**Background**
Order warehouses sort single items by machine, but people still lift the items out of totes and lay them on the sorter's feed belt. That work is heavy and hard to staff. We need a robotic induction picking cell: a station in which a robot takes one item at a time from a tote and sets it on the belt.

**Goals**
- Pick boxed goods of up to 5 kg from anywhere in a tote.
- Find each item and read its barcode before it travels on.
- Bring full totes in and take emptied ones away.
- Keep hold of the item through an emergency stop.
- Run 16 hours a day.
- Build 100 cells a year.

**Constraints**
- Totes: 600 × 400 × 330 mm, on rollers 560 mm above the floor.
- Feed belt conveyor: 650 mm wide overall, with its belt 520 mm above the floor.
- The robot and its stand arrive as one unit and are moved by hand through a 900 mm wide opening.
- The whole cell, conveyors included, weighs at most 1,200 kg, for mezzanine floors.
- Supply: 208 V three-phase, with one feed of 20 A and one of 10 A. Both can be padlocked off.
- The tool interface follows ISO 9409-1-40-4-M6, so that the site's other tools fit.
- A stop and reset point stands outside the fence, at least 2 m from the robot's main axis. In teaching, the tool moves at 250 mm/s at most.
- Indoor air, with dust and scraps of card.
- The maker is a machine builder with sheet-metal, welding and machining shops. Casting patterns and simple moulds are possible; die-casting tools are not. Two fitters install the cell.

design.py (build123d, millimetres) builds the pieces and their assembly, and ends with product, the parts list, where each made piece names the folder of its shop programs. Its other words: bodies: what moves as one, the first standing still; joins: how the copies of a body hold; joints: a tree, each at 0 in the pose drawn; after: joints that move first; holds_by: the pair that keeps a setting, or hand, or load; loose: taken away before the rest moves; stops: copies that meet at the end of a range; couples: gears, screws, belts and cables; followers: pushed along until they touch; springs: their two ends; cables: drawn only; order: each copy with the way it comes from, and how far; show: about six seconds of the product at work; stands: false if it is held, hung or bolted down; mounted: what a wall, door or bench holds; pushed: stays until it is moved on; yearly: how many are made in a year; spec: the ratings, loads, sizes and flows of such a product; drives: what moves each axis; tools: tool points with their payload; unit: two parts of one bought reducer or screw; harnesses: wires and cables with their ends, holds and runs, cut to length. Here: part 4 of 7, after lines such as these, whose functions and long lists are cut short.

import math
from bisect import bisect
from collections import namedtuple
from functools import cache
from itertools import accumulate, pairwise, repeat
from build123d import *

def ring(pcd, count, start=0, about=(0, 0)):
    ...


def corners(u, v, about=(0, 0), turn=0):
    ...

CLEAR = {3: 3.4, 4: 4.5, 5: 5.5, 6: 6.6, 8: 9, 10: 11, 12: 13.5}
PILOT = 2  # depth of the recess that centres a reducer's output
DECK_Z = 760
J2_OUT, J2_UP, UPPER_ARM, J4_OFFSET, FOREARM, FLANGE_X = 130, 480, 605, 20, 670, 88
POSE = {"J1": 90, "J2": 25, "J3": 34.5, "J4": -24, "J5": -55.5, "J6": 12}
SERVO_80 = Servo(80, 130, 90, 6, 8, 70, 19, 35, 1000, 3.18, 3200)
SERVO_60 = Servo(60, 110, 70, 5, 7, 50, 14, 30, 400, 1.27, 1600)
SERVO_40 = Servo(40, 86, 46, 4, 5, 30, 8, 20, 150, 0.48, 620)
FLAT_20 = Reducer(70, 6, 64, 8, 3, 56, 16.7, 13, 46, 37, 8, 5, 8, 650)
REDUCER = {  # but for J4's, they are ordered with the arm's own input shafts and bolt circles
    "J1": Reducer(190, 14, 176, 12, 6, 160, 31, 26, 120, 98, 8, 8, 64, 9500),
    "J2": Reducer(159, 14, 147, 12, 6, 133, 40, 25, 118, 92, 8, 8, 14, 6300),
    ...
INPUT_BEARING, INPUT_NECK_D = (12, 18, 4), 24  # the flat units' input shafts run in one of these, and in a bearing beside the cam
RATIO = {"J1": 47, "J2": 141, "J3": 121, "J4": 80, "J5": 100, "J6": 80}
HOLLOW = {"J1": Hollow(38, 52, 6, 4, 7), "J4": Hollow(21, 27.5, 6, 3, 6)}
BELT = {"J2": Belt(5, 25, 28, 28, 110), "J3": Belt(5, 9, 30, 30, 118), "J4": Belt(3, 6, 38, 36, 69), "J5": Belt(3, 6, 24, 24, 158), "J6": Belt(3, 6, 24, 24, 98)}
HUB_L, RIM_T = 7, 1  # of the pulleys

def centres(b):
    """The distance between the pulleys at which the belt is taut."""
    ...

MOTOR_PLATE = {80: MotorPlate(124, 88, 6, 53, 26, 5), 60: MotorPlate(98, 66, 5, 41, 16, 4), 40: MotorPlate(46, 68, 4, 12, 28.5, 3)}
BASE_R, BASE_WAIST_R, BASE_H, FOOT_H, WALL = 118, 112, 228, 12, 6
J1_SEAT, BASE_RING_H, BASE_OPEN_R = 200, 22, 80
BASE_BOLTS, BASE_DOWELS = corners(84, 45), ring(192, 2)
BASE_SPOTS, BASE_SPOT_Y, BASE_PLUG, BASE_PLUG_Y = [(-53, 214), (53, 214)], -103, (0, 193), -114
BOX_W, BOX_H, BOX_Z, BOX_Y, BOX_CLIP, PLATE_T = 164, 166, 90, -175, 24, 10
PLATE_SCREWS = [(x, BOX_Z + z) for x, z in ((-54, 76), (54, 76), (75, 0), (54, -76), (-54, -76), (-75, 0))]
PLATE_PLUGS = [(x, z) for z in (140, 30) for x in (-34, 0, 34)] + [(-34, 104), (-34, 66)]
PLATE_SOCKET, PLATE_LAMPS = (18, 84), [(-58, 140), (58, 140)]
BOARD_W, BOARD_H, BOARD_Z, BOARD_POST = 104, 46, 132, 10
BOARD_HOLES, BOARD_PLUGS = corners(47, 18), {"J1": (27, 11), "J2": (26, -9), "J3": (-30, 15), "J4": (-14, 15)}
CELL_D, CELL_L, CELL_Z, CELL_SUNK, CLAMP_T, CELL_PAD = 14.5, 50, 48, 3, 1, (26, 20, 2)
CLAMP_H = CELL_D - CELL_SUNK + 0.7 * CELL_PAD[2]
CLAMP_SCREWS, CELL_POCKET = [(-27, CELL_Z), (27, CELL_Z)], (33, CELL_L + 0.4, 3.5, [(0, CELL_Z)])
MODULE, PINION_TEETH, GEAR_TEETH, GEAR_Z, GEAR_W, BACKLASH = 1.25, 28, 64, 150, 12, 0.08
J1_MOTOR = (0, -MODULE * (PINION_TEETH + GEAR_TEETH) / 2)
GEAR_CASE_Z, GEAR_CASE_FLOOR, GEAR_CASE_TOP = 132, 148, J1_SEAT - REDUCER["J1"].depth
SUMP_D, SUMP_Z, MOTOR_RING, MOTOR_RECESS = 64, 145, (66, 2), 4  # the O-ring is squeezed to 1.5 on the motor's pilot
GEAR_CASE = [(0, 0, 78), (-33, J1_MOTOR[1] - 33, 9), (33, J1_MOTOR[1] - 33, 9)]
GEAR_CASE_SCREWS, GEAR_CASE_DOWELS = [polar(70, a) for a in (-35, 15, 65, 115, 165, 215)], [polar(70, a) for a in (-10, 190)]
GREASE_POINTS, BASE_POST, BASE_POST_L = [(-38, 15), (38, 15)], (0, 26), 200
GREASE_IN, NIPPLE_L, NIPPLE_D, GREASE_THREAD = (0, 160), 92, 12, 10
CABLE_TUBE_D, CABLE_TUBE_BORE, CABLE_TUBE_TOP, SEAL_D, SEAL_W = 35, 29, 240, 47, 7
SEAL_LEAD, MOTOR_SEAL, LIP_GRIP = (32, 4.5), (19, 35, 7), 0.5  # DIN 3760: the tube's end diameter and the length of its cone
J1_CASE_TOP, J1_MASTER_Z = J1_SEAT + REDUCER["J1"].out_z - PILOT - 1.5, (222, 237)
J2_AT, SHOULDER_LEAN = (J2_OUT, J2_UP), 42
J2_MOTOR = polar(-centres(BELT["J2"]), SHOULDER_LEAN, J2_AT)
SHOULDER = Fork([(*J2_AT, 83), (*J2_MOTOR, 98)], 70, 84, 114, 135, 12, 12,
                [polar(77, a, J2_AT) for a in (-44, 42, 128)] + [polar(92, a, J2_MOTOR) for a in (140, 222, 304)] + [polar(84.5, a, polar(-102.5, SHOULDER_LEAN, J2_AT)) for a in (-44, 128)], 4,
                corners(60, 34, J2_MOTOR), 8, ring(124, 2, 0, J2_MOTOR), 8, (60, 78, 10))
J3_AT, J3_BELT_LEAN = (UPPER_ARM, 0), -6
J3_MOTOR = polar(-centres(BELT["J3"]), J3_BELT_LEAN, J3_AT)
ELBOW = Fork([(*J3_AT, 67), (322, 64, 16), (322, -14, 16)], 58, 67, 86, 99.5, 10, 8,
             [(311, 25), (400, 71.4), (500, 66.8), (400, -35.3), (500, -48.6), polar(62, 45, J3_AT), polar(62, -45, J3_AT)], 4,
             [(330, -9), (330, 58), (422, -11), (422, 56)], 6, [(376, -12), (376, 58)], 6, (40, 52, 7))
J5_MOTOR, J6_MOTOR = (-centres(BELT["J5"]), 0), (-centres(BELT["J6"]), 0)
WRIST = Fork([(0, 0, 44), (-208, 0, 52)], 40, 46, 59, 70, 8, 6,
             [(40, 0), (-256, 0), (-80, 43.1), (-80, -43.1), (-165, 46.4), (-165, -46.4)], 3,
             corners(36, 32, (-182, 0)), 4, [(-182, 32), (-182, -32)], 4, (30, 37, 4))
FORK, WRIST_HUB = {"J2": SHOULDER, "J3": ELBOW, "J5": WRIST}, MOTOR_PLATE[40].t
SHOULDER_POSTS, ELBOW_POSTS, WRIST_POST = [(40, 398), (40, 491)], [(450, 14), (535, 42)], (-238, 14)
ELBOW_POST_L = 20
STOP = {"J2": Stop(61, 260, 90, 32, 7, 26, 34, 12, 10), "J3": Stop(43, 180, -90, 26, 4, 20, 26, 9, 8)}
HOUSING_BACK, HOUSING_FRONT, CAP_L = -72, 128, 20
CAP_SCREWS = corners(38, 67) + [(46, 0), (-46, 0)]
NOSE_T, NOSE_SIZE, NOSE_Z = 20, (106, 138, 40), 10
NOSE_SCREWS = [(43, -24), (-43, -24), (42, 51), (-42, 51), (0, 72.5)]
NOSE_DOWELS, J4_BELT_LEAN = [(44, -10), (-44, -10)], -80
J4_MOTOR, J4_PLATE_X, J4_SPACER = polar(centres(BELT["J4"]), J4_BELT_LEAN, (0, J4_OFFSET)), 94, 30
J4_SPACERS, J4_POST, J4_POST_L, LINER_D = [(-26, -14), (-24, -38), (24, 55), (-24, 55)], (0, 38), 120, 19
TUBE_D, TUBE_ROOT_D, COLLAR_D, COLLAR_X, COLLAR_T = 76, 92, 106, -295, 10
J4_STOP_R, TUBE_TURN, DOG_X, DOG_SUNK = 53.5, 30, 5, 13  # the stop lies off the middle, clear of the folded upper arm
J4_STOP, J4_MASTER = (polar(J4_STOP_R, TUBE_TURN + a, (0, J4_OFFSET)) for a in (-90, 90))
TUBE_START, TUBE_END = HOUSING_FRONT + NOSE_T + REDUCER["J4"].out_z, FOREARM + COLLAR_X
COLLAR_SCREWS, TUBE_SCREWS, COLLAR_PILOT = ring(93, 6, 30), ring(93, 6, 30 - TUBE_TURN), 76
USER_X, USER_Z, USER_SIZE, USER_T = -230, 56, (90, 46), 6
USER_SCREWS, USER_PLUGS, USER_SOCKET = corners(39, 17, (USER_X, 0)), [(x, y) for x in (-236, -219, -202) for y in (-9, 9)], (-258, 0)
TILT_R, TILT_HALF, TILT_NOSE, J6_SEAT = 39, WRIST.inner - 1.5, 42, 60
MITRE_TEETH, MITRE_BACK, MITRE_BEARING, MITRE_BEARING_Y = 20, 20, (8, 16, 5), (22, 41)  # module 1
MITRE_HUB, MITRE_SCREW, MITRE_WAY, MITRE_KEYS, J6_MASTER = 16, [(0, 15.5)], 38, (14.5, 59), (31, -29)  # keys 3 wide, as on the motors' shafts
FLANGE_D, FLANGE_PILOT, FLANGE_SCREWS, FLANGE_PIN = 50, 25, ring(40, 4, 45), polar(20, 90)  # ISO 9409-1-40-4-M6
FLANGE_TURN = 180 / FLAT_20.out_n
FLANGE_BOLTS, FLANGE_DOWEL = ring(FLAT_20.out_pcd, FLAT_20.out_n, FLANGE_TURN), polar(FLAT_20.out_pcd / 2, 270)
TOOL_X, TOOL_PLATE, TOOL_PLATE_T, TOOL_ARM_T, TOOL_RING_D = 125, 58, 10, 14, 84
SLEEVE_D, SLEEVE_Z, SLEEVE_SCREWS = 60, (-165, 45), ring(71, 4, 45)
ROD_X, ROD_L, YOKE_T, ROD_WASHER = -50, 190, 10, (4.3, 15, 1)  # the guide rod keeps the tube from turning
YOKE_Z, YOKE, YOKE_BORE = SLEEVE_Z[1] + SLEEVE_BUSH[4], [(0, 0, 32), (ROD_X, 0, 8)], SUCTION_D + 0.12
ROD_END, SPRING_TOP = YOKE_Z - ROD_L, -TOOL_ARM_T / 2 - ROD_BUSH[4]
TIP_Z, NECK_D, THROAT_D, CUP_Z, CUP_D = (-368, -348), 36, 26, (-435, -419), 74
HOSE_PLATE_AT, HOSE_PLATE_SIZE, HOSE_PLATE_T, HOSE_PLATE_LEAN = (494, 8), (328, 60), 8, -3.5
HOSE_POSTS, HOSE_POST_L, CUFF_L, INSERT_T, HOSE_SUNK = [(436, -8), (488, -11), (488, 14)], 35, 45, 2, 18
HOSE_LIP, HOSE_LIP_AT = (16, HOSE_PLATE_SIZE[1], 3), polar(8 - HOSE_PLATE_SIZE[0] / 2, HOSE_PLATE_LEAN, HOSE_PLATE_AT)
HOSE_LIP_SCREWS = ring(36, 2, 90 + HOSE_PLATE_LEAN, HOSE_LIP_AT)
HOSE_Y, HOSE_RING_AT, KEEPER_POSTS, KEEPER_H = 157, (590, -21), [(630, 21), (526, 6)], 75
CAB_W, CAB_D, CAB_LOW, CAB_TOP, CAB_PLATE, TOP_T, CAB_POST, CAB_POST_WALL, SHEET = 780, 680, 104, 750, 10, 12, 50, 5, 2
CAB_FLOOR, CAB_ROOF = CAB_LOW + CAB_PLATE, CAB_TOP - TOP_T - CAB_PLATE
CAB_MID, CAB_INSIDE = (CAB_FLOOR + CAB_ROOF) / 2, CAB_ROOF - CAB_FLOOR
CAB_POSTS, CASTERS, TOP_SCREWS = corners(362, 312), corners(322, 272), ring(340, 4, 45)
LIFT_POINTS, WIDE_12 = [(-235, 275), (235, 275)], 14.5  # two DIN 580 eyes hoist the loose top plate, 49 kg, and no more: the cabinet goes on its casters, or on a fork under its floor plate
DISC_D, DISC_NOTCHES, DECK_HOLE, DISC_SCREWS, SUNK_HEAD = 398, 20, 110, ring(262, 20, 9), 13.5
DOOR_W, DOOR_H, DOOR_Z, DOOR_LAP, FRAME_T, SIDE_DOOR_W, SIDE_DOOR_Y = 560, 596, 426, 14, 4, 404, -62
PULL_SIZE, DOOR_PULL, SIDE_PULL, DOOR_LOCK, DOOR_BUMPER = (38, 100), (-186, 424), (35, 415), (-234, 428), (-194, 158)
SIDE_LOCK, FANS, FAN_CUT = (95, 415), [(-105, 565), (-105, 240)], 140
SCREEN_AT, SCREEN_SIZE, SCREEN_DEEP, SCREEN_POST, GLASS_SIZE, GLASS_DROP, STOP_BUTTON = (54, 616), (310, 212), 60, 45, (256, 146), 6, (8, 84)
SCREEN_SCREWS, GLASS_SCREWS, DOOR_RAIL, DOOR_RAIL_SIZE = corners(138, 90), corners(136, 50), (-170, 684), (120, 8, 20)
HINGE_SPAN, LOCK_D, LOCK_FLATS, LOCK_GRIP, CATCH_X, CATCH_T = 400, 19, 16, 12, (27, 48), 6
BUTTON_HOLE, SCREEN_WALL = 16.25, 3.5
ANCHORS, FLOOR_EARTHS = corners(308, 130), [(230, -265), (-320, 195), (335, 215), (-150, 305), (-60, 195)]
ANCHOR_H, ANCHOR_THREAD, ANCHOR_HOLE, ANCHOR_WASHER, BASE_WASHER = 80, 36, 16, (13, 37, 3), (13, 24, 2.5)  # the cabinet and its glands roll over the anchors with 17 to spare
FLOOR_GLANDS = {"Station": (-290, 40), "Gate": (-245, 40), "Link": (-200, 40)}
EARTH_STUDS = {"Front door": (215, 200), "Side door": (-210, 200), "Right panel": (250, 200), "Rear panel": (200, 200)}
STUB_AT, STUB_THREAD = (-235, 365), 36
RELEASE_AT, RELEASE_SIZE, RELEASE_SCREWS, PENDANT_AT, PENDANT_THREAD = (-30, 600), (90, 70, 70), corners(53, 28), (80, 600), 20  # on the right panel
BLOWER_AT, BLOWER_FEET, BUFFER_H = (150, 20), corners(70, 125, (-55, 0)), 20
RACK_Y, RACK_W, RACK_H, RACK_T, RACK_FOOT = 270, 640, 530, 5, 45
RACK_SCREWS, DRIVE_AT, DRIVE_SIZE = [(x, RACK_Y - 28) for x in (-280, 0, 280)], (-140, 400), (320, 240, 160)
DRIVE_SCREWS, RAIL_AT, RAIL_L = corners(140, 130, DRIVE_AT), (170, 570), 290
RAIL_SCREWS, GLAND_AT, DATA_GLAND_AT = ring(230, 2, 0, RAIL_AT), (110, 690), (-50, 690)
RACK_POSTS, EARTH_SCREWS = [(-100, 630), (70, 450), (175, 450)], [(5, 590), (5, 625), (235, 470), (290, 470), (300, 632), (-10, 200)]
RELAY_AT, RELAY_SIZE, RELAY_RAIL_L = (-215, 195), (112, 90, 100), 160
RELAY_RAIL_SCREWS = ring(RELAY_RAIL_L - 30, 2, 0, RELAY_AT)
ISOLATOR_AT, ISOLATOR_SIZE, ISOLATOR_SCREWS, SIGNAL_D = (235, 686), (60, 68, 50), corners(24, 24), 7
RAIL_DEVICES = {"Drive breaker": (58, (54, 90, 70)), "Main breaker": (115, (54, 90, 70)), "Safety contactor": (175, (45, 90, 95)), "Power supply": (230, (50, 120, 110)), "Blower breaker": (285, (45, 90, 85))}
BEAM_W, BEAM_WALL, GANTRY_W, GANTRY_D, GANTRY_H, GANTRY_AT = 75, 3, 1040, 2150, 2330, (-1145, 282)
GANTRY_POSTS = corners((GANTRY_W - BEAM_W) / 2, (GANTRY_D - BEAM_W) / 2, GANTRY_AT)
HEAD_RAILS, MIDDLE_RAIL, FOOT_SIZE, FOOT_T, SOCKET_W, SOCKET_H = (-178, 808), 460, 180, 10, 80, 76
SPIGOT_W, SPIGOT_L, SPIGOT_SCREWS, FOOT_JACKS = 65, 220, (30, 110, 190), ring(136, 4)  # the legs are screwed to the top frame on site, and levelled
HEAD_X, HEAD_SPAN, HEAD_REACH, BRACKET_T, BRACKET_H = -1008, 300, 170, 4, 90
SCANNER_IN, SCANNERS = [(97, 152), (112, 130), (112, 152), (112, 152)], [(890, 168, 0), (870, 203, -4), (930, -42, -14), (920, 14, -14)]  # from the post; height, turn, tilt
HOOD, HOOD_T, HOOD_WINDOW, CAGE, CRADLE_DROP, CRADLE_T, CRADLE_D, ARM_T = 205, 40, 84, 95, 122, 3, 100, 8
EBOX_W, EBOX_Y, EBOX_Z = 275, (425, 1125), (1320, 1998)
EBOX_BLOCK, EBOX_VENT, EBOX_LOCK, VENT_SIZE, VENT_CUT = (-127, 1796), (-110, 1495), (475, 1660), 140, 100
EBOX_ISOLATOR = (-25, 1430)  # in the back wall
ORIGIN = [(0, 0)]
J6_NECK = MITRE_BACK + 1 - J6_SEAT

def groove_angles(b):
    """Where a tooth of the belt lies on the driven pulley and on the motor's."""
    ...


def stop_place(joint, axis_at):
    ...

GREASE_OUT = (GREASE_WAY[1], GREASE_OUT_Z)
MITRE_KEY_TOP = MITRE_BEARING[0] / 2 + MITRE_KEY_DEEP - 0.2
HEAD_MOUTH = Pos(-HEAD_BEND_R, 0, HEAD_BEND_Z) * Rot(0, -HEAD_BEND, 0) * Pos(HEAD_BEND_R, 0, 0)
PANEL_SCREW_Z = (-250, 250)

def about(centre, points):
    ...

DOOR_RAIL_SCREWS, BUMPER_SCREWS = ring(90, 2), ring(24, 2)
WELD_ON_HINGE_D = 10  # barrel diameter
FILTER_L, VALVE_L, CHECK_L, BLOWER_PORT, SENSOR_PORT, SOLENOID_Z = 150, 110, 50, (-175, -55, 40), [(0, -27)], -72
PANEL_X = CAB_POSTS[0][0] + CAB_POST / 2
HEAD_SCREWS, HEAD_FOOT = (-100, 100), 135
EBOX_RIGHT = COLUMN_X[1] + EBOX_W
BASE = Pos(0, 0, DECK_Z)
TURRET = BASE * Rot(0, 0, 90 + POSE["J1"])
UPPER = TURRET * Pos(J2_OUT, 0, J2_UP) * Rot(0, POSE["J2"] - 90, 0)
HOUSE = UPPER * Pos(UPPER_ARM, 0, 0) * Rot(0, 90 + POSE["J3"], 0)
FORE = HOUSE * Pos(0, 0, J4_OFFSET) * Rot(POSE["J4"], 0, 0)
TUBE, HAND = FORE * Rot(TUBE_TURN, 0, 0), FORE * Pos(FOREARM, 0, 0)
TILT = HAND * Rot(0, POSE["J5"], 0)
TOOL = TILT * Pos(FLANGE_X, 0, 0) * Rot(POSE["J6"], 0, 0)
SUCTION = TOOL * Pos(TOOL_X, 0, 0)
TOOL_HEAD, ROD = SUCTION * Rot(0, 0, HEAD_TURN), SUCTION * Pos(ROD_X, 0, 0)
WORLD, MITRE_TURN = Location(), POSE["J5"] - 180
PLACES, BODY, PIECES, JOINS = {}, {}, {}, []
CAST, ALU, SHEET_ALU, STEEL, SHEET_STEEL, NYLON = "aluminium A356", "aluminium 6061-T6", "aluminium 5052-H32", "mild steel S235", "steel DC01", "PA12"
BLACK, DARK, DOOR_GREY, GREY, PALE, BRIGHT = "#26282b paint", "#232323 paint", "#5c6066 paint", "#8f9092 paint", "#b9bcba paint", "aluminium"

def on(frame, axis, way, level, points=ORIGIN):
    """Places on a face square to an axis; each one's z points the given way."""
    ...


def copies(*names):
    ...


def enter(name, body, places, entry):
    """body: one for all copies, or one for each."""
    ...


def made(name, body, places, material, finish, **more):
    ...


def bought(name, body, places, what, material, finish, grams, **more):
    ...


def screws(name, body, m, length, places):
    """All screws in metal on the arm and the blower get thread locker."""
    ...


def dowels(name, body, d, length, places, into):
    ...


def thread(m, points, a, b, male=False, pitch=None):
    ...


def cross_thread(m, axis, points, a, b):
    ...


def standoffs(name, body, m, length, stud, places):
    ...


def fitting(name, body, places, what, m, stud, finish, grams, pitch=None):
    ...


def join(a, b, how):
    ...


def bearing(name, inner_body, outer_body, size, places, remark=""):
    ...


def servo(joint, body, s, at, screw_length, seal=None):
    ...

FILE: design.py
def reducer(joint, what, case_body, case_at, output_body, output_at, case_screw, output_screw, grip):
    """grip: where the heads of the output's screws bear, from the output face."""
    r, h = REDUCER[joint], HOLLOW.get(joint)
    what = f"{what}, {RATIO[joint]} to 1"
    bought(f"{joint} reducer case", case_body, case_at, what, "alloy steel", "blackened steel", 0.47 * r.grams, threads=thread(5, GEAR_CASE_SCREWS, -r.depth, 14 - r.depth) if joint == "J1" else [])
    bought(f"{joint} reducer output", output_body, output_at, what, "bearing steel", "blackened steel", 0.47 * r.grams, threads=thread(r.out_m, ring(r.out_pcd, r.out_n), r.out_z, r.out_z - 2.5 * r.out_m) if grip > 0 else [])
    bought(f"{joint} reducer input", f"{joint} input", case_at, what, "alloy steel", "bright steel", 0.06 * r.grams, threads=thread(h.m, ring(h.pcd, h.n), -r.depth - h.drop, 3 * h.m - r.depth - h.drop) if h else [])
    screws(f"{joint} case screw", case_body, r.m, case_screw, on(case_at, "z", 1, r.flange, ring(r.pcd, r.n)))
    screws(f"{joint} output screw", output_body, r.out_m, output_screw, on(output_at, "z", 1 if grip > 0 else -1, r.out_z + grip, ring(r.out_pcd, r.out_n)))


def in_line(shaft, wheel):
    """Turns a shaft until its key lies in the wheel's keyway."""
    PLACES[shaft] = [Location(PLACES[shaft][0].position, PLACES[wheel][0].orientation)]


def pulley(name, body, b, bore, at):
    bought(name, body, at, f"timing pulley HTD {b.pitch}M, {b.driver} teeth, {b.width} mm belt, one flange, bore {bore}, keyway", "aluminium", BRIGHT, b.pitch * b.width * b.driver / 30, threads=cross_thread(4, "y", [(0, HUB_L / 2)], bore / 2 + 5, bore / 2))
    enter(f"{name} set screw", body, on(at, "y", 1, bore / 2 + 5, [(0, HUB_L / 2)]), {"bought": "ISO4026 M4x5"})


def belt(joint, body, s, at, driven_body=None, driven_bore=0):
    """at: on the driven shaft, where the hubs begin, with x toward the motor."""
    b = BELT[joint]
    driven, driver = groove_angles(b)
    bought(f"{joint} belt", body, at, f"timing belt HTD {b.pitch}M, {b.width} wide, {b.teeth * b.pitch} long", "rubber", "black rubber", 0.0008 * b.pitch ** 2 * b.width * b.teeth, flexible=True)
    pulley(f"{joint} motor pulley", f"{joint} rotor", b, s.shaft, at * Pos(centres(b), 0, 0) * Rot(0, 0, driver))
    in_line(f"{joint} rotor", f"{joint} motor pulley")
    if driven_body:
        pulley(f"{joint} driven pulley", driven_body, b, driven_bore, at * Rot(0, 0, MITRE_TURN if joint == "J6" else driven))


def belt_drive(joint, body, frame, f, side, s, axis_at, motor_at, socket_turn, hub, driven_body, driven_bore):
    """A motor on its slotted plate in a cheek, with pulleys and belt; gives the plate's place."""
    plate, toward = MOTOR_PLATE[s.frame], (motor_at[0] - axis_at[0], 0, motor_at[1] - axis_at[1])
    floor = frame * Location(Plane((axis_at[0], side * f.floor, axis_at[1]), toward, (0, side, 0)))
    motor = floor * Pos(centres(BELT[joint]), 0, 0)
    servo(joint, body, s, motor * Rot(0, 0, socket_turn), 2 * s.m + 2)
    screws(f"{joint} plate screw", body, plate.m, 4 * plate.m - 4, on(motor, "z", 1, plate.t, corners(plate.u, plate.v)))
    belt(joint, body, s, floor * Pos(0, 0, hub), driven_body, driven_bore)
    if joint in FORK:
        in_line(f"{joint} reducer input", f"{joint} driven pulley")
    return motor


def fork(name, joint, body, frame, host, moving, axis_at, covers, support_screw, cover_screw):
    f = FORK[joint]
    made(f"{name} support", body, frame, CAST, BLACK)
    screws(f"{name} support screw", body, f.bolt_m, support_screw, on(frame, "y", 1, f.floor, f.bolts))
    dowels(f"{name} dowel", body, f.dowel_d, {8: 20, 6: 14, 4: 10}[f.dowel_d], on(frame, "y", 1, f.inner - 1.25 * f.dowel_d, f.dowels), host)
    bearing(f"{joint} bearing", moving, body, f.bearing, on(frame, "y", 1, f.inner, [axis_at]))
    join(f"{joint} bearing outer ring", f"{name} support", "press")
    for cover, side in zip(covers, (1, -1)):
        made(cover, body, frame, NYLON, BLACK)
        screws(f"{cover} screw", body, f.m, cover_screw, on(frame, "y", side, side * (f.cover - f.bevel - 1), f.screws))
    if joint in STOP:
        s, at = STOP[joint], [stop_place(joint, axis_at)]
        made(f"{joint} stop pin", body, on(frame, "y", -1, f.inner, at), "steel C45", "blackened steel")
        screws(f"{joint} stop screw", body, s.m, {10: 25, 8: 16}[s.m], on(frame, "y", 1, f.floor, at))
        bought(f"{joint} stop buffer", body, on(frame, "y", -1, f.inner - 1, at), f"polyurethane sleeve {s.nose} x {s.buffer} x {s.deep - 0.5}, 95 Shore A", "TPU", "amber plastic", 0.001 * (s.buffer ** 2 - s.nose ** 2) * s.deep)
        join(f"{joint} stop buffer", f"{joint} stop pin", "press")
        made(f"{joint} liner", moving, on({"J2": UPPER, "J3": HOUSE}[joint], "y", 1, f.inner + f.bearing[2]), NYLON, "white plastic")


def fork_seat(frame, joint, axis_at=(0, 0)):
    return on(frame, "y", -1, REDUCER[joint].out_z - FORK[joint].inner - PILOT, [axis_at])[0]


# ---- Cabinet
POST_X, POST_Y = CAB_POSTS[0]
PANEL_Y, FRAME_IN = POST_Y + CAB_POST / 2, 10
FRONT, LEFT = on(WORLD, "y", -1, FRAME_IN - PANEL_Y - SHEET)[0], Location(Plane((FRAME_IN - PANEL_X - SHEET, 0, 0), (0, -1, 0), (-1, 0, 0)))
RIGHT, REAR, RACK = on(WORLD, "x", 1, PANEL_X)[0], Location(Plane((0, PANEL_Y, 0), (-1, 0, 0), (0, 1, 0))), on(WORLD, "y", -1, RACK_Y)[0]
SCREEN, STUB, BLOWER, DRIVE = FRONT * Pos(*SCREEN_AT), RIGHT * Pos(*STUB_AT), Pos(*BLOWER_AT, CAB_FLOOR + BUFFER_H), RACK * Pos(*DRIVE_AT)
ISOLATORS = [REAR * Pos(-ISOLATOR_AT[0], ISOLATOR_AT[1]), Location(Plane((EBOX_ISOLATOR[0], EBOX_Y[1] - SHEET, EBOX_ISOLATOR[1]), (-1, 0, 0), (0, 1, 0)))]  # of the cabinet, and of the column's box
RELEASE, PENDANT = RIGHT * Pos(*RELEASE_AT), RIGHT * Pos(*PENDANT_AT, SHEET)
ISOLATOR_NAME = "main switch-disconnector, three poles, 208 V 32 A, with handle for three padlocks"
BOX_FRONT, BOX_SIDE = on(WORLD, "y", -1, EBOX_Y[0])[0], on(WORLD, "x", 1, EBOX_RIGHT + SHEET)[0]
DOORS, JAMBS = ["front door", "side door", "box door"], ["Front frame-1", "Side frame-1", "Box wrap-1"]
LOCKS = [FRONT * Pos(*DOOR_LOCK) * Rot(0, 0, 180), LEFT * Pos(*SIDE_LOCK), BOX_SIDE * Pos(*EBOX_LOCK) * Rot(0, 0, 180)]
HINGE_R = WELD_ON_HINGE_D / 2
HINGE_OUT, HINGE_BESIDE = HINGE_R - SHEET, math.sqrt(SHEET * (2 * HINGE_R - SHEET))  # the barrel lies on the frame, against the door's edge
HINGES = [FRONT * Pos(DOOR_W / 2 + HINGE_BESIDE, DOOR_Z, HINGE_OUT), LEFT * Pos(SIDE_DOOR_Y - SIDE_DOOR_W / 2 - HINGE_BESIDE, DOOR_Z, HINGE_OUT), BOX_SIDE * Pos(EBOX_Y[1] + HINGE_R, sum(EBOX_Z) / 2, -HINGE_R) * Rot(0, 90, 0)]
STUDS = [on(frame, "z", -1, level, [at])[0] for (frame, level), at in zip(((FRONT, 0), (LEFT, 0), (RIGHT, SHEET), (REAR, SHEET)), EARTH_STUDS.values())]
made("Floor plate", "frame", Pos(0, 0, CAB_LOW), STEEL, DARK)
made("Cabinet post", "frame", on(WORLD, "z", 1, CAB_FLOOR, CAB_POSTS), STEEL, DARK)
made("Front frame", "frame", FRONT * Pos(0, 0, -SHEET - FRAME_T), STEEL, DARK)
made("Side frame", "frame", LEFT * Pos(0, 0, -SHEET - FRAME_T), STEEL, DARK)
made("Deck plate", "frame", Pos(0, 0, CAB_ROOF), STEEL, DARK)
made("Top plate", "frame", Pos(0, 0, CAB_TOP - TOP_T), STEEL, "#453d37 paint")
screws("Top screw", "frame", 10, 20, on(WORLD, "z", -1, CAB_ROOF, TOP_SCREWS))
made("Mounting disc", "frame", Pos(0, 0, CAB_TOP), STEEL, "zinc steel")
enter("Disc screw", "frame", on(WORLD, "z", 1, DECK_Z, DISC_SCREWS), {"bought": "ISO10642 M6x20"})
fitting("Lifting cap", "frame", on(WORLD, "z", 1, CAB_TOP, LIFT_POINTS), "domed cap M12 for a lifting thread of the loose top plate", 12, 10, "chrome", 90)
bought("Caster", "frame", on(WORLD, "z", 1, 0, CASTERS), "levelling caster, 104 high, M12 stem, 500 kg", "aluminium", "black paint", 1200, threads=thread(12, ORIGIN, CAB_LOW, CAB_FLOOR, True))
bought("Floor anchor", "frame", on(WORLD, "z", 1, 0, ANCHORS), f"bonded anchor post 22 with inside thread M12, set to stand {ANCHOR_H} out of the floor", "steel", "zinc steel", 210, threads=thread(12, ORIGIN, ANCHOR_H, ANCHOR_H - ANCHOR_THREAD))
bought("Anchor spacer", "frame", on(WORLD, "z", 1, ANCHOR_H, ANCHORS), f"steel spacer {CLEAR[12]} x 30 x {CAB_LOW - ANCHOR_H}, with shims", "steel", "zinc steel", 106)
bought("Anchor washer", "frame", on(WORLD, "z", 1, CAB_FLOOR, ANCHORS), "large washer 13 x 37 x 3, ISO 7093", "steel", "zinc steel", 22)
screws("Anchor bolt", "frame", 12, 60, on(WORLD, "z", 1, CAB_FLOOR + ANCHOR_WASHER[2], ANCHORS))
made("Front door", "front door", FRONT, SHEET_STEEL, DOOR_GREY)
made("Side door", "side door", LEFT, SHEET_STEEL, DOOR_GREY)
for half, bodies, *kind in (("pin", "frame", STEEL, DARK, 18.5), ("ring", "frame", "brass", "brass", 0.43), ("socket", [door for door in DOORS for _ in range(2)], STEEL, DARK, 10.6)):
    bought(f"Hinge {half}", bodies, [at * Pos(0, s * HINGE_SPAN / 2, -HINGE_R) for at in HINGES for s in (-1, 1)], "weld-on bullet hinge 10 x 50, 18 kg a pair", *kind)
LOCK = "cam lock 19 x 16, cam 35, offset 4"
bought("Lock barrel", DOORS, LOCKS, LOCK, "zinc", "chrome", 17.6, threads=thread(LOCK_D, ORIGIN, 0, -16, True, 1))
bought("Lock plug", [f"{door} lock" for door in DOORS], LOCKS, LOCK, "zinc", "zinc steel", 22.5)
bought("Lock nut", DOORS, [on(at, "z", -1, -SHEET)[0] for at in LOCKS], LOCK, "steel", "zinc steel", 3.2, threads=thread(LOCK_D, ORIGIN, 0, 3, False, 1))
made("Lock catch", "frame", [at * Pos(0, 0, -LOCK_GRIP) for at in LOCKS], STEEL, DARK)
BRIDGES = {"front hinge": Pos(130, -295, CAB_ROOF) * Rot(180, 0, 0), "side hinge": Pos(-300, 190, CAB_ROOF) * Rot(180, 0, -90),
           "front door": FRONT * Pos(165, 555, -SHEET) * Rot(0, 180, 0), "side door": LEFT * Pos(-220, 560, -SHEET) * Rot(180, 0, 90)}
bought("Tie bridge", ["frame", "frame", *DOORS[:2]], list(BRIDGES.values()), "weld-on bridge for a cable tie", STEEL, DARK, 3)
JOINS += [[bridge, f"{host}-1", "weld"] for bridge, host in zip(copies("Tie bridge"), ("Deck plate", "Deck plate", "Front door", "Side door"))]
bought("Flush pull", DOORS, [FRONT * Pos(*DOOR_PULL), LEFT * Pos(*SIDE_PULL)], "snap-in flush pull 46 x 110", "ABS", "black plastic", 20)
bought("Filter fan", "side door", [LEFT * Pos(*at) for at in FANS], "snap-in filter fan 24 V 8 W, 100 m3/h", "ABS", "#85776a plastic", 550)
made("Door rail", "front door", FRONT * Pos(*DOOR_RAIL), ALU, "#3a3d40 paint")
bought("Door bumper", "front door", FRONT * Pos(*DOOR_BUMPER), "door bumper 44 x 54 with two M4 inserts", "PA6", "#303234 plastic", 55, threads=thread(4, BUMPER_SCREWS, 0, 12))
made("Screen housing", "front door", SCREEN, "ABS", "#232323 plastic")
enter("Screen insert", "front door", on(SCREEN, "z", -1, SCREEN_POST, SCREEN_SCREWS) + on(SCREEN, "z", -1, SCREEN_DEEP - 16, GLASS_SCREWS), {"bought": "INSERT M4x8"})
join("Screen insert", "Screen housing", "press")
bought("Touch panel", "front door", SCREEN, "touch panel 11.6 inch, 24 V 12 W", "glass", "#1c1c80 plastic", 1300)
standoffs("Screen post", "front door", 4, SCREEN_POST, 8, on(SCREEN, "z", -1, SCREEN_POST, SCREEN_SCREWS))
screws("Touch panel screw", "front door", 4, 10, on(SCREEN, "z", -1, SCREEN_DEEP - 18, GLASS_SCREWS))
bought("Stop button", "front door", SCREEN * Pos(*STOP_BUTTON, SCREEN_DEEP), "latching stop button M16, 30 mm head, two NC contacts, 24 V", "PA6", "black plastic", 25, threads=thread(16, ORIGIN, 0, -10, True, 1))  # its head travels 4
bought("Button nut", "front door", on(SCREEN, "z", -1, SCREEN_DEEP - SCREEN_WALL, [STOP_BUTTON]), "panel nut M16 x 1", "PA6", "grey plastic", 1.5, threads=thread(16, ORIGIN, 0, 4, False, 1))
screws("Door screw", "front door", 4, 10, on(FRONT, "z", -1, -SHEET, about(SCREEN_AT, SCREEN_SCREWS) + about(DOOR_RAIL, DOOR_RAIL_SCREWS) + about(DOOR_BUMPER, BUMPER_SCREWS)))
made("Right panel", "frame", RIGHT, SHEET_STEEL, DARK)
made("Rear panel", "frame", REAR, SHEET_STEEL, DARK)
screws("Right panel screw", "frame", 5, 8, on(RIGHT, "z", 1, SHEET, corners(POST_Y, PANEL_SCREW_Z[1], (0, CAB_MID))))
screws("Rear panel screw", "frame", 5, 8, on(REAR, "z", 1, SHEET, corners(POST_X, PANEL_SCREW_Z[1], (0, CAB_MID))))
fitting("Mains gland", "frame", on(WORLD, "y", 1, PANEL_Y + SHEET, [GLAND_AT]), "cable gland M20 x 1.5", 20, 9, "chrome", 35, 1.5)
fitting("Data gland", "frame", on(WORLD, "y", 1, PANEL_Y + SHEET, [DATA_GLAND_AT]), "cable gland M20 x 1.5, EMC", 20, 9, "chrome", 35, 1.5)
bought("Gland nut", "frame", on(WORLD, "y", -1, PANEL_Y, [GLAND_AT, DATA_GLAND_AT]) + on(PENDANT, "z", -1, -SHEET), "lock nut M20 x 1.5", "brass", "chrome", 8, threads=thread(20, ORIGIN, 0, 5, False, 1.5))
fitting("Floor gland", "frame", on(WORLD, "z", 1, CAB_FLOOR, FLOOR_GLANDS.values()), "cable gland M20 x 1.5, long thread", 20, 16, "chrome", 40, 1.5)
bought("Floor gland nut", "frame", on(WORLD, "z", -1, CAB_LOW, FLOOR_GLANDS.values()), "lock nut M20 x 1.5", "brass", "chrome", 8, threads=thread(20, ORIGIN, 0, 5, False, 1.5))
bought("Isolator", "frame", ISOLATORS, ISOLATOR_NAME, "PC V0", "light grey plastic", 210, threads=thread(4, ISOLATOR_SCREWS, 0, -12))
bought("Isolator handle", "frame", [at * Pos(0, 0, SHEET) for at in ISOLATORS], ISOLATOR_NAME, "PA6", "#c0281e plastic", 70)  # its knob turns through 90 degrees
screws("Isolator screw", "frame", 4, 16, [screw for at in ISOLATORS for screw in on(at, "z", 1, SHEET + 4, ISOLATOR_SCREWS)])
made("Hose stub", "frame", STUB * Pos(0, 0, SHEET), ALU, BRIGHT, threads=thread(STUB_THREAD, ORIGIN, -4, -18, True, 1.5))
bought("Inlet filter", "frame", STUB, "vacuum inlet filter with cartridge, aluminium head, 250 m3/h", "aluminium", "black paint", 1100, threads=thread(STUB_THREAD, ORIGIN, 0, -20, False, 1.5) + thread(STUB_THREAD, ORIGIN, -FILTER_L, -FILTER_L - 16, True, 1.5))
VALVE = STUB * Pos(0, 0, -FILTER_L)
bought("Release valve", "frame", VALVE, "3/2 solenoid vacuum valve, bore 30, 24 V 12 W, vents only when energised", "aluminium", BRIGHT, 1400, threads=thread(STUB_THREAD, ORIGIN, 0, -20, False, 1.5) + thread(STUB_THREAD, ORIGIN, -VALVE_L, 20 - VALVE_L, False, 1.5) + cross_thread(10, "y", SENSOR_PORT, 38, 26))
fitting("Vacuum sensor", "frame", on(VALVE, "y", 1, 38, SENSOR_PORT), "vacuum sensor, 0 to -100 kPa, 24 V 0.5 W, analogue output, M10 with seal", 10, 9, "chrome", 60)  # it tells the controller that the cup has sealed, or is losing its grip
bought("Check valve", "frame", VALVE * Pos(0, 0, -VALVE_L), "vacuum check valve, bore 28, with hose spigot 40", "aluminium", BRIGHT, 310, threads=thread(STUB_THREAD, ORIGIN, 0, 16, True, 1.5))  # it keeps the grip if the blower stops
bought("Brake release", "frame", RELEASE, "brake release unit, 24 V, with its own buffer battery: selector for one of six axes, and a guarded hold-to-run button", "PC V0", "#e0c020 plastic", 650, threads=thread(4, RELEASE_SCREWS, 0, -12))  # knob and button move
screws("Brake release screw", "frame", 4, 10, on(RELEASE, "z", 1, SHEET, RELEASE_SCREWS))
fitting("Pendant socket", "frame", PENDANT, "panel socket M23, 17 poles, with bridging plug, for the teach pendant with its stop button and three-position enabling switch", PENDANT_THREAD, 14, "chrome", 170, 1.5)  # the fitter brings the pendant
bought("Blower buffer", "frame", on(BLOWER, "z", 1, -BUFFER_H, BLOWER_FEET), "rubber buffer 30 x 20, M8 stud and thread", "steel", "black rubber", 40, threads=thread(8, ORIGIN, 0, -CAB_PLATE, True) + thread(8, ORIGIN, BUFFER_H, BUFFER_H - 10))
bought("Blower", "frame", BLOWER, "two-stage side-channel blower with vacuum relief valve, 208 V three-phase 2050 W, 180 m3/h, 32 kPa", "aluminium", "grey paint", 25000)
screws("Blower screw", "frame", 8, 12, on(BLOWER, "z", 1, 5, BLOWER_FEET))
bought("Blower hose", "frame", WORLD, "suction hose, bore 40, with band clamps", "rubber", "black rubber", 350)
bought("Exhaust elbow", "frame", WORLD, "silicone hose elbow, bore 40, with band clamp", "silicone", "black rubber", 90)
made("Mounting plate", "frame", WORLD, STEEL, "zinc steel")
screws("Mounting plate screw", "frame", 6, 12, on(WORLD, "z", 1, CAB_FLOOR + RACK_T, RACK_SCREWS))
bought("Drive unit", "frame", DRIVE, "six-axis servo drive with motion controller, safe axis limits, safely limited speed, two-channel safe stop 1 (brakes first, cuts the torque after 1.2 s) and a release input for each brake, 208 V 3000 W", "aluminium", "grey paint", 9000)
screws("Drive screw", "frame", 5, 8, on(RACK, "z", 1, 3, DRIVE_SCREWS))
bought("DIN rail", "frame", RACK * Pos(*RAIL_AT), "top-hat rail 35 x 7.5", "steel", "zinc steel", 90)
bought("Relay rail", "frame", RACK * Pos(*RELAY_AT), "top-hat rail 35 x 7.5, 160 long", "steel", "zinc steel", 50)
screws("Rail screw", "frame", 5, 6, on(RACK, "z", 1, 1, RAIL_SCREWS + RELAY_RAIL_SCREWS))
bought("Safety relay", "frame", RACK * Pos(*RELAY_AT), "configurable safety relay, PL e, 24 V 6 W: four two-channel stop inputs, inputs for mode selector and enabling switch, monitored reset, contactor feedback, seven safe outputs, the contactor's delayed by 1.2 s", "PC V0", "#e0c020 plastic", 480)
join("Safety relay", "Relay rail", "snap")
screws("Earth screw", "frame", 5, 8, on(RACK, "z", 1, 0, EARTH_SCREWS) + on(WORLD, "z", 1, CAB_FLOOR, FLOOR_EARTHS))  # the coat is masked under the lugs
enter("Earth stud", DOORS[:2] + ["frame"] * 2, STUDS, {"bought": "STUD M5x12"})
enter("Earth nut", DOORS[:2] + ["frame"] * 2, [at * Pos(0, 0, SHEET) for at in STUDS], {"bought": "ISO4032 M5"})
JOINS += [[stud, f"{sheet}-1", "press"] for stud, sheet in zip(copies("Earth stud"), EARTH_STUDS)]
standoffs("Cabinet tie post", "frame", 5, 100, 6, on(RACK, "z", 1, 0, RACK_POSTS))
for device, rating, weight in (("Main breaker", "circuit breaker, three poles, 208 V 20 A", 380), ("Drive breaker", "circuit breaker, three poles, 208 V 10 A", 380), ("Blower breaker", "compact motor starter: motor-protective circuit breaker, 208 V, set to 7.5 A, and contactor with 24 V coil", 600),
                               ("Safety contactor", "safety contactor, three poles and a mirror contact, 208 V 25 A, 24 V coil", 450), ("Power supply", "rail power supply with fuse, 208 V to 24 V 180 W", 900)):
    bought(device, "frame", RACK * Pos(RAIL_DEVICES[device][0], RAIL_AT[1]), rating, "PC V0", "light grey plastic", weight)
    join(device, "DIN rail", "snap")
for piece in ("Cabinet post", "Front frame", "Side frame"):  # MIG
    join(piece, "Floor plate", "weld")
    join(piece, "Deck plate", "weld")
for k, (door, jamb) in enumerate(zip(DOORS, JAMBS)):  # MIG, flare welds along the barrels
    JOINS += [[f"Hinge {half}-{2 * k + n}", other, "weld"] for n in (1, 2) for half, other in (("pin", jamb), ("socket", f"{door.capitalize()}-1"))] + [[f"Lock catch-{k + 1}", jamb, "weld"]]
JOINS += [["Flush pull-1", "Front door-1", "snap"], ["Flush pull-2", "Side door-1", "snap"]]
join("Filter fan", "Side door", "snap")
join("Exhaust elbow", "Blower", "clamp")
join("Blower hose", "Blower", "clamp")
join("Blower hose", "Check valve", "clamp")

# ---- Base and J1
BOARD, J1_SERVO = on(BASE, "y", 1, BOX_Y + BOARD_POST, [(0, BOARD_Z)])[0], BASE * Pos(*J1_MOTOR, GEAR_CASE_Z)
made("Base", "frame", BASE, CAST, BLACK)
enter("Base washer", "frame", on(WORLD, "z", -1, CAB_ROOF, BASE_BOLTS), {"bought": "ISO7089 M12"})
screws("Base bolt", "frame", 12, 55, on(WORLD, "z", -1, CAB_ROOF - BASE_WASHER[2], BASE_BOLTS))
dowels("Base dowel", "frame", 8, 20, on(BASE, "z", -1, 12, BASE_DOWELS), "Base")
screws("Base blanking screw", "frame", 6, 8, on(BASE, "y", -1, BASE_SPOT_Y, BASE_SPOTS))
fitting("Base plug", "frame", on(BASE, "y", -1, BASE_PLUG_Y, [BASE_PLUG]), "blanking plug M10 for an accessory thread", 10, 8, "chrome", 16)
made("Connector plate", "frame", BASE, ALU, BLACK)
screws("Connector plate screw", "frame", 4, 12, on(BASE, "y", -1, BOX_Y - 5, PLATE_SCREWS))
fitting("Base port", "frame", on(BASE, "y", -1, BOX_Y - PLATE_T, PLATE_PLUGS), "blanking plug M12 for a user port", 12, 6.5, "chrome", 20)
fitting("Base vent", "frame", on(BASE, "y", -1, BOX_Y - PLATE_T, PLATE_LAMPS), "breather plug M6", 6, 8, "chrome", 4)
fitting("Base cable port", "frame", on(BASE, "y", -1, BOX_Y - PLATE_T, [PLATE_SOCKET]), "blanking plug M20 x 1.5 for the side cable outlet", 20, 9, "grey steel", 70, 1.5)
standoffs("Board post", "frame", 3, BOARD_POST, 5, on(BOARD, "z", 1, -BOARD_POST, BOARD_HOLES))
made("Encoder board", "frame", BOARD, "FR4", "green")
screws("Board screw", "frame", 3, 6, on(BOARD, "z", 1, 1.6, BOARD_HOLES))
bought("Battery", "frame", [BASE * Pos(s * (CELL_D / 2 + 0.1), BOX_Y + CELL_D / 2 - CELL_SUNK, CELL_Z) for s in (-1, 1)], "lithium cell ER14505 3.6 V, in an insulating sleeve, with lead", "steel", "blue plastic", 19)
made("Battery clamp", "frame", BASE * Pos(0, BOX_Y, CELL_Z), SHEET_ALU, BRIGHT)
bought("Battery pad", "frame", on(BASE, "y", -1, BOX_Y + CLAMP_H, [(0, CELL_Z)]), "adhesive foam pad 26 x 20 x 2", "foam", "black rubber", 0.2)
join("Battery pad", "Battery clamp", "glue")
screws("Battery clamp screw", "frame", 3, 6, on(BASE, "y", 1, BOX_Y + CLAMP_T, CLAMP_SCREWS))
reducer("J1", "cycloidal reducer, hollow, with a grease port in its output face, 265 N m", "frame", BASE * Pos(0, 0, J1_SEAT), "turret", TURRET * Pos(0, 0, J1_SEAT), 25, 60, -47)
servo("J1", "frame", SERVO_80, J1_SERVO, 16, MOTOR_SEAL)
enter("J1 motor O-ring", "frame", J1_SERVO * Pos(0, 0, MOTOR_RECESS - 0.75), {"bought": "ORING {}x{}".format(*MOTOR_RING)})
made("Pinion", "J1 rotor", BASE * Pos(*J1_MOTOR, GEAR_Z - 1), "alloy steel 42CrMo4", "bright steel")
join("Pinion", "J1 rotor", "glue")  # retaining compound; the key carries the torque
CENTRE_GEAR = BASE * Pos(0, 0, GEAR_Z) * Rot(0, 0, 180 / GEAR_TEETH)
PLACES["J1 reducer input"] = [CENTRE_GEAR * Pos(0, 0, J1_SEAT - GEAR_Z)]
made("Centre gear", "J1 input", CENTRE_GEAR, "alloy steel 42CrMo4", "bright steel")
screws("Centre gear screw", "J1 input", 4, 20, on(CENTRE_GEAR, "z", -1, 0, ring(HOLLOW["J1"].pcd, HOLLOW["J1"].n)))
made("Gear case", "frame", BASE, ALU, BRIGHT)  # its rim, and the turret's seat on the reducer, get liquid gasket
screws("Gear case screw", "frame", 5, 50, on(BASE, "z", -1, GEAR_CASE_Z, GEAR_CASE_SCREWS))
dowels("Gear case dowel", "frame", 5, 14, on(BASE, "z", 1, GEAR_CASE_TOP - 7, GEAR_CASE_DOWELS), "Gear case")
fitting("Grease plug", "frame", on(BASE, "z", -1, GEAR_CASE_Z, GREASE_POINTS), "grease plug M6 with sealing washer", 6, 8, "chrome", 4)
fitting("Grease nipple", "frame", on(BASE, "x", 1, GEAR_CASE[0][2], [GREASE_IN]), f"grease nipple on an extension, M10 x 1, {NIPPLE_L} long, set in thread sealant", GREASE_THREAD, 10, "zinc steel", 80, 1)
standoffs("Base tie post", "frame", 5, BASE_POST_L, 6, on(BASE, "z", -1, GEAR_CASE_Z, [BASE_POST]))
made("Cable tube", "frame", BASE * Pos(0, 0, GEAR_CASE_Z), ALU, BRIGHT)
join("Cable tube", "Gear case", "press")
made("J1 stop ring", "stop ring", BASE * Pos(0, 0, J1_CASE_TOP), "structural steel S355", "zinc steel")

# ---- Turret and J2
made("Turret", "turret", TURRET, CAST, BLACK)
bought("J1 seal", "turret", on(TURRET, "z", -1, J1_SEAT + REDUCER["J1"].out_z + SEAL_W + 1), "shaft seal 35 x 47 x 7", "rubber NBR", "black rubber", 9)
join("J1 seal", "Turret", "press")
fitting("Grease outlet plug", "turret", on(TURRET, "x", -1, 2.5 - BASE_R, [GREASE_OUT]), "hexagon socket taper plug M10 x 1, DIN 906", GREASE_THREAD, 8, "blackened steel", 4, 1)  # it is taken out for filling
fork("Shoulder", "J2", "turret", TURRET, "Turret", "upper arm", J2_AT, ("Shoulder cable cover", "Shoulder belt cover"), 30, 16)
standoffs("Shoulder tie post", "turret", 5, 30, 6, on(TURRET, "y", 1, SHOULDER.floor, SHOULDER_POSTS))
reducer("J2", "cycloidal reducer, sealed, 412 N m", "upper arm", fork_seat(UPPER, "J2"), "turret", fork_seat(TURRET, "J2", J2_AT), 25, 25, 12)
made("J2 motor plate", "turret", belt_drive("J2", "turret", TURRET, SHOULDER, -1, SERVO_80, J2_AT, J2_MOTOR, 270, 6, "J2 input", REDUCER["J2"].shaft), STEEL, "zinc steel")

# ---- Upper arm and J3
made("Upper arm", "upper arm", UPPER, CAST, BLACK)
join("J2 bearing inner ring", "Upper arm", "glue")
join("J2 liner", "Upper arm", "glue")
fork("Elbow", "J3", "upper arm", UPPER, "Upper arm", "elbow", J3_AT, ("Elbow cable cover", "Elbow belt cover"), 20, 12)
standoffs("Elbow tie post", "upper arm", 5, ELBOW_POST_L, 6, on(UPPER, "y", 1, ELBOW.floor, ELBOW_POSTS))
reducer("J3", "cycloidal reducer, sealed, 125 N m", "elbow", fork_seat(HOUSE, "J3"), "upper arm", fork_seat(UPPER, "J3", J3_AT), 20, 16, 7)
made("J3 motor plate", "upper arm", belt_drive("J3", "upper arm", UPPER, ELBOW, -1, SERVO_60, J3_AT, J3_MOTOR, 0, 5, "J3 input", REDUCER["J3"].shaft), STEEL, "zinc steel")
HOSE_PLATE = UPPER * Pos(0, ELBOW.floor + HOSE_POST_L, 0)
standoffs("Hose post", "upper arm", 8, HOSE_POST_L, 8, on(UPPER, "y", 1, ELBOW.floor, HOSE_POSTS))
made("Hose plate", "upper arm", HOSE_PLATE, SHEET_ALU, "#5a5c60 paint")
enter("Hose plate screw", "upper arm", on(HOSE_PLATE, "y", 1, HOSE_PLATE_T, HOSE_POSTS), {"bought": "ISO10642 M8x20"})
made("Hose plate lip", "upper arm", HOSE_PLATE * Pos(0, HOSE_PLATE_T, 0), SHEET_ALU, "#5a5c60 paint")
enter("Hose lip screw", "upper arm", on(HOSE_PLATE, "y", 1, HOSE_PLATE_T + HOSE_LIP[2], HOSE_LIP_SCREWS), {"bought": "ISO7380 M4x10"})
standoffs("Keeper post", "upper arm", 8, KEEPER_H, 8, on(HOSE_PLATE, "y", 1, HOSE_PLATE_T, KEEPER_POSTS))
PIECES["Keeper post"].update(material="brass", finish="brass")
made("Hose keeper", "upper arm", HOSE_PLATE * Pos(0, HOSE_PLATE_T + KEEPER_H, 0), SHEET_ALU, BLACK)
screws("Keeper screw", "upper arm", 8, 16, on(HOSE_PLATE, "y", 1, HOSE_PLATE_T + KEEPER_H + 4, KEEPER_POSTS))
bought("Hose ring", "upper arm", on(HOSE_PLATE, "y", 1, HOSE_PLATE_T, [HOSE_RING_AT])[0] * Rot(0, 0, 90 - POSE["J2"]), "hose guide ring 58 with steel stud M8", "PA6", "grey plastic", 80, threads=thread(8, ORIGIN, 0, -HOSE_PLATE_T, True))
HOSE_GUIDE = UPPER * Pos(HOSE_RING_AT[0], HOSE_Y, HOSE_RING_AT[1]) * Rot(0, 180 - POSE["J2"], 0)
bought("Hose protector", "upper arm", HOSE_GUIDE * Pos(0, 0, -157), "clamp-on wear ring for a 50 mm hose", "PA6", "grey plastic", 70)  # it is clamped on the hose and moves with that, not with the arm

# ---- Elbow housing and J4
J4_SEAT, J4_PLATE = HOUSING_FRONT + NOSE_T, on(HOUSE, "x", 1, J4_PLATE_X)[0]
J4_HUBS = on(HOUSE, "x", 1, J4_PLATE_X + 6.5, [(0, J4_OFFSET)])[0]
made("Elbow housing", "elbow", HOUSE, CAST, BLACK)
join("J3 bearing inner ring", "Elbow housing", "glue")
join("J3 liner", "Elbow housing", "glue")
made("Elbow cap", "elbow", HOUSE, NYLON, BLACK)
screws("Elbow cap screw", "elbow", 4, 16, on(HOUSE, "x", -1, HOUSING_BACK - 8, CAP_SCREWS))
made("J4 nose", "elbow", HOUSE, ALU, BLACK)
screws("Nose screw", "elbow", 5, 30, on(HOUSE, "x", 1, J4_SEAT, NOSE_SCREWS))
dowels("Nose dowel", "elbow", 4, 10, on(HOUSE, "x", 1, HOUSING_FRONT - 6, NOSE_DOWELS), "Elbow housing")
bought("J4 stop pin", "elbow", on(HOUSE, "x", 1, HOUSING_FRONT, [J4_STOP]), "hardened dowel pin 10 m6 x 50, steel, ISO 8734", "hardened steel, 60 HRC", "ground steel", 30.8)
join("J4 stop pin", "J4 nose", "press")

reducer("J4", "strain wave reducer, hollow unit 20, 34 N m", "elbow", on(HOUSE, "x", 1, J4_SEAT, [(0, J4_OFFSET)])[0] * Rot(0, 0, 180 / REDUCER["J4"].n), "forearm", on(TUBE, "x", 1, J4_SEAT)[0], 16, 12, 8)
PLACES["J4 reducer input"] = on(HOUSE, "x", 1, J4_SEAT, [(0, J4_OFFSET)])
standoffs("J4 spacer", "elbow", 4, J4_SPACER, 6, on(HOUSE, "x", -1, HOUSING_FRONT, J4_SPACERS))
made("J4 motor plate", "elbow", J4_PLATE, STEEL, "zinc steel")
screws("J4 plate screw", "elbow", 4, 10, on(HOUSE, "x", -1, J4_PLATE_X, J4_SPACERS))
standoffs("J4 tie post", "elbow", 4, J4_POST_L, 4, on(HOUSE, "x", -1, J4_PLATE_X, [J4_POST]))
made("J4 liner", "elbow", J4_PLATE * Pos(0, J4_OFFSET), ALU, BRIGHT)
join("J4 liner", "J4 motor plate", "glue")
servo("J4", "elbow", SERVO_40, J4_PLATE * Pos(*J4_MOTOR) * Rot(0, 0, 90), 10)
belt("J4", "elbow", SERVO_40, J4_HUBS * Rot(0, 0, J4_BELT_LEAN))
bought("J4 ring pulley", "J4 input", J4_HUBS, "timing pulley HTD 3M, 38 teeth, 6 mm belt, one flange, bolt-on, bore 21", "aluminium", BRIGHT, 15)
screws("J4 ring pulley screw", "J4 input", 3, 12, on(J4_HUBS, "z", -1, HUB_L, ring(HOLLOW["J4"].pcd, HOLLOW["J4"].n)))

# ---- Forearm, J5 and J6
made("Forearm tube", "forearm", TUBE, CAST, BLACK)
dowels("J4 stop dog", "forearm", 8, 24, on(TUBE, "z", 1, TUBE_ROOT_D / 2 - DOG_SUNK, [(TUBE_START + DOG_X, 0)]), "Forearm tube")
made("Wrist housing", "forearm", HAND, CAST, BLACK)
screws("Collar screw", "forearm", 5, 20, on(FORE, "x", -1, TUBE_END - COLLAR_T - 1.5, COLLAR_SCREWS))
fork("Wrist", "J5", "forearm", HAND, "Wrist housing", "tilt", (0, 0), ("J6 belt cover", "J5 belt cover"), 16, 10)
standoffs("Wrist tie post", "forearm", 4, 50, 6, on(HAND, "y", -1, WRIST.inner, [WRIST_POST]))
made("User plate", "forearm", HAND * Pos(0, 0, USER_Z), SHEET_ALU, BRIGHT)
screws("User plate screw", "forearm", 3, 12, on(HAND, "z", 1, USER_Z + USER_T, USER_SCREWS))
fitting("Wrist air port", "forearm", on(HAND, "z", 1, USER_Z + USER_T, USER_PLUGS), "blanking plug M5 for a user port", 5, 5, "chrome", 4)
fitting("Wrist signal port", "forearm", on(HAND, "z", 1, USER_Z + USER_T, [USER_SOCKET]), "blanking plug M10 for a user port", 10, 5, "chrome", 18)
reducer("J5", "strain wave reducer, flat unit 20 with input shaft and cam bearing, 28 N m", "tilt", fork_seat(TILT, "J5"), "forearm", fork_seat(HAND, "J5"), 12, 12, 4)
made("Wrist motor plate", "forearm", [belt_drive("J5", "forearm", HAND, WRIST, -1, SERVO_40, (0, 0), J5_MOTOR, 180, WRIST_HUB, "J5 input", REDUCER["J5"].shaft),
                                      belt_drive("J6", "forearm", HAND, WRIST, 1, SERVO_40, (0, 0), J6_MOTOR, 0, WRIST_HUB, "mitre shaft", MITRE_BEARING[0])], STEEL, "zinc steel")
made("Tilt body", "tilt", TILT, ALU, BLACK)
join("J5 bearing inner ring", "Tilt body", "glue")
made("Mitre shaft", "mitre shaft", on(TILT, "y", 1, 0), "steel C45", "bright steel")
bearing("Mitre bearing", "mitre shaft", "tilt", MITRE_BEARING, [on(TILT, "y", 1, y)[0] for y in MITRE_BEARING_Y], ", radial play C3")
join("Mitre bearing inner ring", "Mitre shaft", "press")
join("Mitre bearing outer ring", "Tilt body", "glue")  # retaining compound in H7 seats
bought("Mitre spacer", "mitre shaft", on(TILT, "y", 1, MITRE_BACK), "spacer ring 8 x 10 x 2", "steel", "bright steel", 0.4)
bought("Mitre key", "mitre shaft", [on(PLACES["Mitre shaft"][0], "x", 1, MITRE_KEY_TOP, [(0, z)])[0] * Rot(0, 0, 90) for z in MITRE_KEYS], "parallel key DIN 6885 A 3 x 3 x 10", "steel C45", "bright steel", 0.7)
for gear, shaft, at in (("Driving", "mitre shaft", on(TILT, "y", 1, 0)[0]), ("Driven", "J6 input", on(TILT, "x", 1, 0)[0] * Rot(0, 0, 180 / MITRE_TEETH))):
    bought(f"{gear} mitre gear", shaft, at, f"mitre bevel gear, module 1, 20 teeth, bore 8 with keyway, hardened, the {gear.lower()} one of a lapped pair", "steel", "bright steel", 19, threads=cross_thread(4, "x", MITRE_SCREW, MITRE_HUB / 2, MITRE_KEY_TOP + 0.2))
    enter(f"{gear} gear set screw", shaft, on(at, "x", 1, MITRE_KEY_TOP + 3 - 0.1 * (gear == "Driven"), MITRE_SCREW), {"bought": "ISO4026 M4x3"})  # it bears on the key
reducer("J6", "strain wave reducer, flat unit 20 with input shaft and cam bearing, 24 N m", "tilt", on(TILT, "x", 1, J6_SEAT)[0], "tool", on(TOOL, "x", 1, J6_SEAT - FLANGE_X)[0] * Rot(0, 0, FLANGE_TURN), 12, 16, 9)
in_line("J6 reducer input", "Driven mitre gear")
for joint, host, at in (("J5", "Wrist housing", on(HAND, "y", -1, -WRIST.inner - PILOT)), ("J6", "J6 reducer case", on(TILT, "x", 1, J6_SEAT + J6_NECK))):
    bearing(f"{joint} input bearing", f"{joint} input", BODY[f"{host}-1"], INPUT_BEARING, at)
    join(f"{joint} input bearing inner ring", f"{joint} reducer input", "press")
    join(f"{joint} input bearing outer ring", host, "glue")  # retaining compound

# ---- Tool
made("Tool flange", "tool", on(TOOL, "x", 1, 0), "steel C45", "blackened steel")
dowels("Flange pin", "tool", 6, 16, on(TOOL, "x", 1, -9, [FLANGE_PIN]), "Tool flange")
dowels("Flange dowel", "tool", 4, 12, on(TOOL, "x", 1, J6_SEAT + FLAT_20.out_z - FLANGE_X - 6, [FLANGE_DOWEL]), "J6 reducer output")
made("Tool bracket", "tool", TOOL, ALU, BRIGHT)
screws("Tool screw", "tool", 6, 20, on(TOOL, "x", 1, TOOL_PLATE_T, FLANGE_SCREWS))
made("Guide sleeve", "tool", SUCTION, ALU, BRIGHT)
screws("Sleeve screw", "tool", 4, 16, on(SUCTION, "z", 1, TOOL_ARM_T / 2 + 5, SLEEVE_SCREWS))
bought("Sleeve bush", "tool", on(SUCTION, "z", 1, SLEEVE_Z[1]) + on(SUCTION, "z", -1, SLEEVE_Z[0]), "flanged plain bush 50 x 55 x 25, flange 63, plastic", "acetal (POM)", "grey plastic", 17)
bought("Rod bush", "tool", on(ROD, "z", -1, -TOOL_ARM_T / 2), "flanged plain bush 8 x 10 x 10, flange 15, plastic", "acetal (POM)", "grey plastic", 0.6)
made("Suction tube", "suction", SUCTION, "aluminium 6063-T6", BRIGHT)
made("Yoke", "suction", SUCTION * Pos(0, 0, YOKE_Z), ALU, BRIGHT)
made("Guide rod", "suction", ROD, "stainless steel 303", "bright steel")
screws("Yoke screw", "suction", 4, 20, on(ROD, "z", 1, YOKE_Z + YOKE_T))
bought("Stroke spacer", "suction", ROD * Pos(0, 0, ROD_END), "spacer tube 8.2 x 10 x 75", "aluminium", BRIGHT, 5.2)
made("Stroke spring", "tool", ROD * Pos(0, 0, ROD_END), "spring steel", "bright steel")
bought("Spring washer", "suction", on(ROD, "z", -1, ROD_END), "large washer 4.3 x 15 x 1", "stainless steel 304", "bright steel", 1.3)
screws("Rod screw", "suction", 4, 10, on(ROD, "z", -1, ROD_END - ROD_WASHER[2]))
made("Tip collar", "suction", SUCTION, ALU, BRIGHT)
made("Bellows insert", "suction", SUCTION, "acetal (POM)", "white plastic")
made("Bellows", "suction", SUCTION, "rubber NBR", "black rubber")
bought("Bellows clamp", "suction", SUCTION * Pos(0, 0, TIP_Z[0] - 7.5), "stepless ear clamp 41 x 7", "stainless steel 304", "bright steel", 6)
made("Cup", "suction", SUCTION, "rubber NBR", "#1414e6 rubber")
made("Tool head", "suction", TOOL_HEAD, NYLON, "#3a3a3c paint")
CUFFS = [STUB * Pos(0, 0, SHEET + 8), TOOL_HEAD * HEAD_MOUTH * Pos(0, 0, 14)]
bought("Hose cuff", ["frame", "suction"], CUFFS, "hose end cuff, bore 40, with worm-drive band", "rubber", "black rubber", 60)
JOINS += [["Hose cuff-1", "Hose stub-1", "clamp"], ["Hose cuff-2", "Tool head-1", "clamp"]]
for pair in (("Sleeve bush", "Guide sleeve", "press"), ("Rod bush", "Tool bracket", "press"), ("Yoke", "Suction tube", "glue"), ("Stroke spacer", "Guide rod", "glue"),
             ("Tip collar", "Suction tube", "glue"), ("Tool head", "Suction tube", "glue"), ("Bellows clamp", "Bellows", "crimp"), ("Bellows", "Tip collar", "press"), ("Cup", "Bellows", "glue")):
    join(*pair)

# ---- Gantry
RAIL_Z, GANTRY_LEFT, ALONG_X = GANTRY_H - BEAM_W / 2, GANTRY_AT[0] - GANTRY_W / 2, Rot(0, 90, 0)
HEADS = [Pos(HEAD_X, y - BEAM_W / 2, RAIL_Z) for y in HEAD_RAILS]
ARMS = [Pos(*post, z - CRADLE_DROP - ARM_T / 2) * flip for post, (z, _, _), flip in zip(GANTRY_POSTS, SCANNERS, (Rot(0, 0, 180), Rot(180, 0, 0), Rot(0, 0, 0), Rot(0, 180, 0)))]
CRADLES = [Pos((arm * Pos(*hole)).position) * Pos(0, 0, CRADLE_DROP + ARM_T / 2) * Rot(0, 0, turn) for arm, hole, (_, turn, _) in zip(ARMS, SCANNER_IN, SCANNERS)]
HOODS = [cradle * Rot(tilt, 0, 0) for cradle, (_, _, tilt) in zip(CRADLES, SCANNERS)]
made("Gantry foot", "frame", on(WORLD, "z", 1, 0, GANTRY_POSTS), STEEL, GREY)
made("Post socket", "frame", on(WORLD, "z", 1, FOOT_T, GANTRY_POSTS), STEEL, GREY)
LEGS = [Pos(*post) * Rot(0, 0, 0 if post[0] > GANTRY_AT[0] else 180) for post in GANTRY_POSTS]  # x points outward
made("Gantry post", "frame", [leg * Pos(0, 0, FOOT_T) for leg in LEGS], STEEL, GREY)
made("Leg spigot", "frame", [leg * Pos((BEAM_W - SPIGOT_W) / 2 - BEAM_WALL, 0, GANTRY_H - BEAM_W - SPIGOT_L) for leg in LEGS], STEEL, GREY)
screws("Leg screw", "frame", 8, 12, [at for leg in LEGS for at in on(leg, "x", 1, BEAM_W / 2, [(0, GANTRY_H - BEAM_W - z) for z in SPIGOT_SCREWS])])
enter("Levelling screw", "frame", [at for leg in LEGS for at in on(leg, "z", 1, 20, FOOT_JACKS)], {"bought": "ISO4026 M10x20"})
made("End rail", "frame", [Pos(GANTRY_LEFT, y, RAIL_Z) * ALONG_X for _, y in GANTRY_POSTS[::2]], STEEL, GREY)
bought("Rail plug", "frame", [on(WORLD, "x", s, GANTRY_AT[0] + s * GANTRY_W / 2, [(y, RAIL_Z)])[0] for s in (-1, 1) for _, y in GANTRY_POSTS[::2]], "ribbed plug for square tube 75 x 3", "LDPE", "#8f9092 plastic", 45)
join("Rail plug", "End rail", "press")
made("Side rail", "frame", on(WORLD, "y", 1, GANTRY_POSTS[2][1] + BEAM_W / 2, [(x, RAIL_Z) for x, _ in GANTRY_POSTS[:2]]), STEEL, GREY)
made("Middle rail", "frame", Pos(GANTRY_LEFT + BEAM_W, MIDDLE_RAIL, RAIL_Z) * ALONG_X, STEEL, GREY)
made("Head rail", "frame", [Pos(GANTRY_LEFT + BEAM_W, y, RAIL_Z) * ALONG_X for y in HEAD_RAILS], STEEL, GREY)
made("Head bracket", "frame", HEADS, SHEET_ALU, BRIGHT)
screws("Head bracket screw", "frame", 6, 10, [at for head in HEADS for at in on(head, "y", -1, -BRACKET_T, [(x, 0) for x in HEAD_SCREWS])])
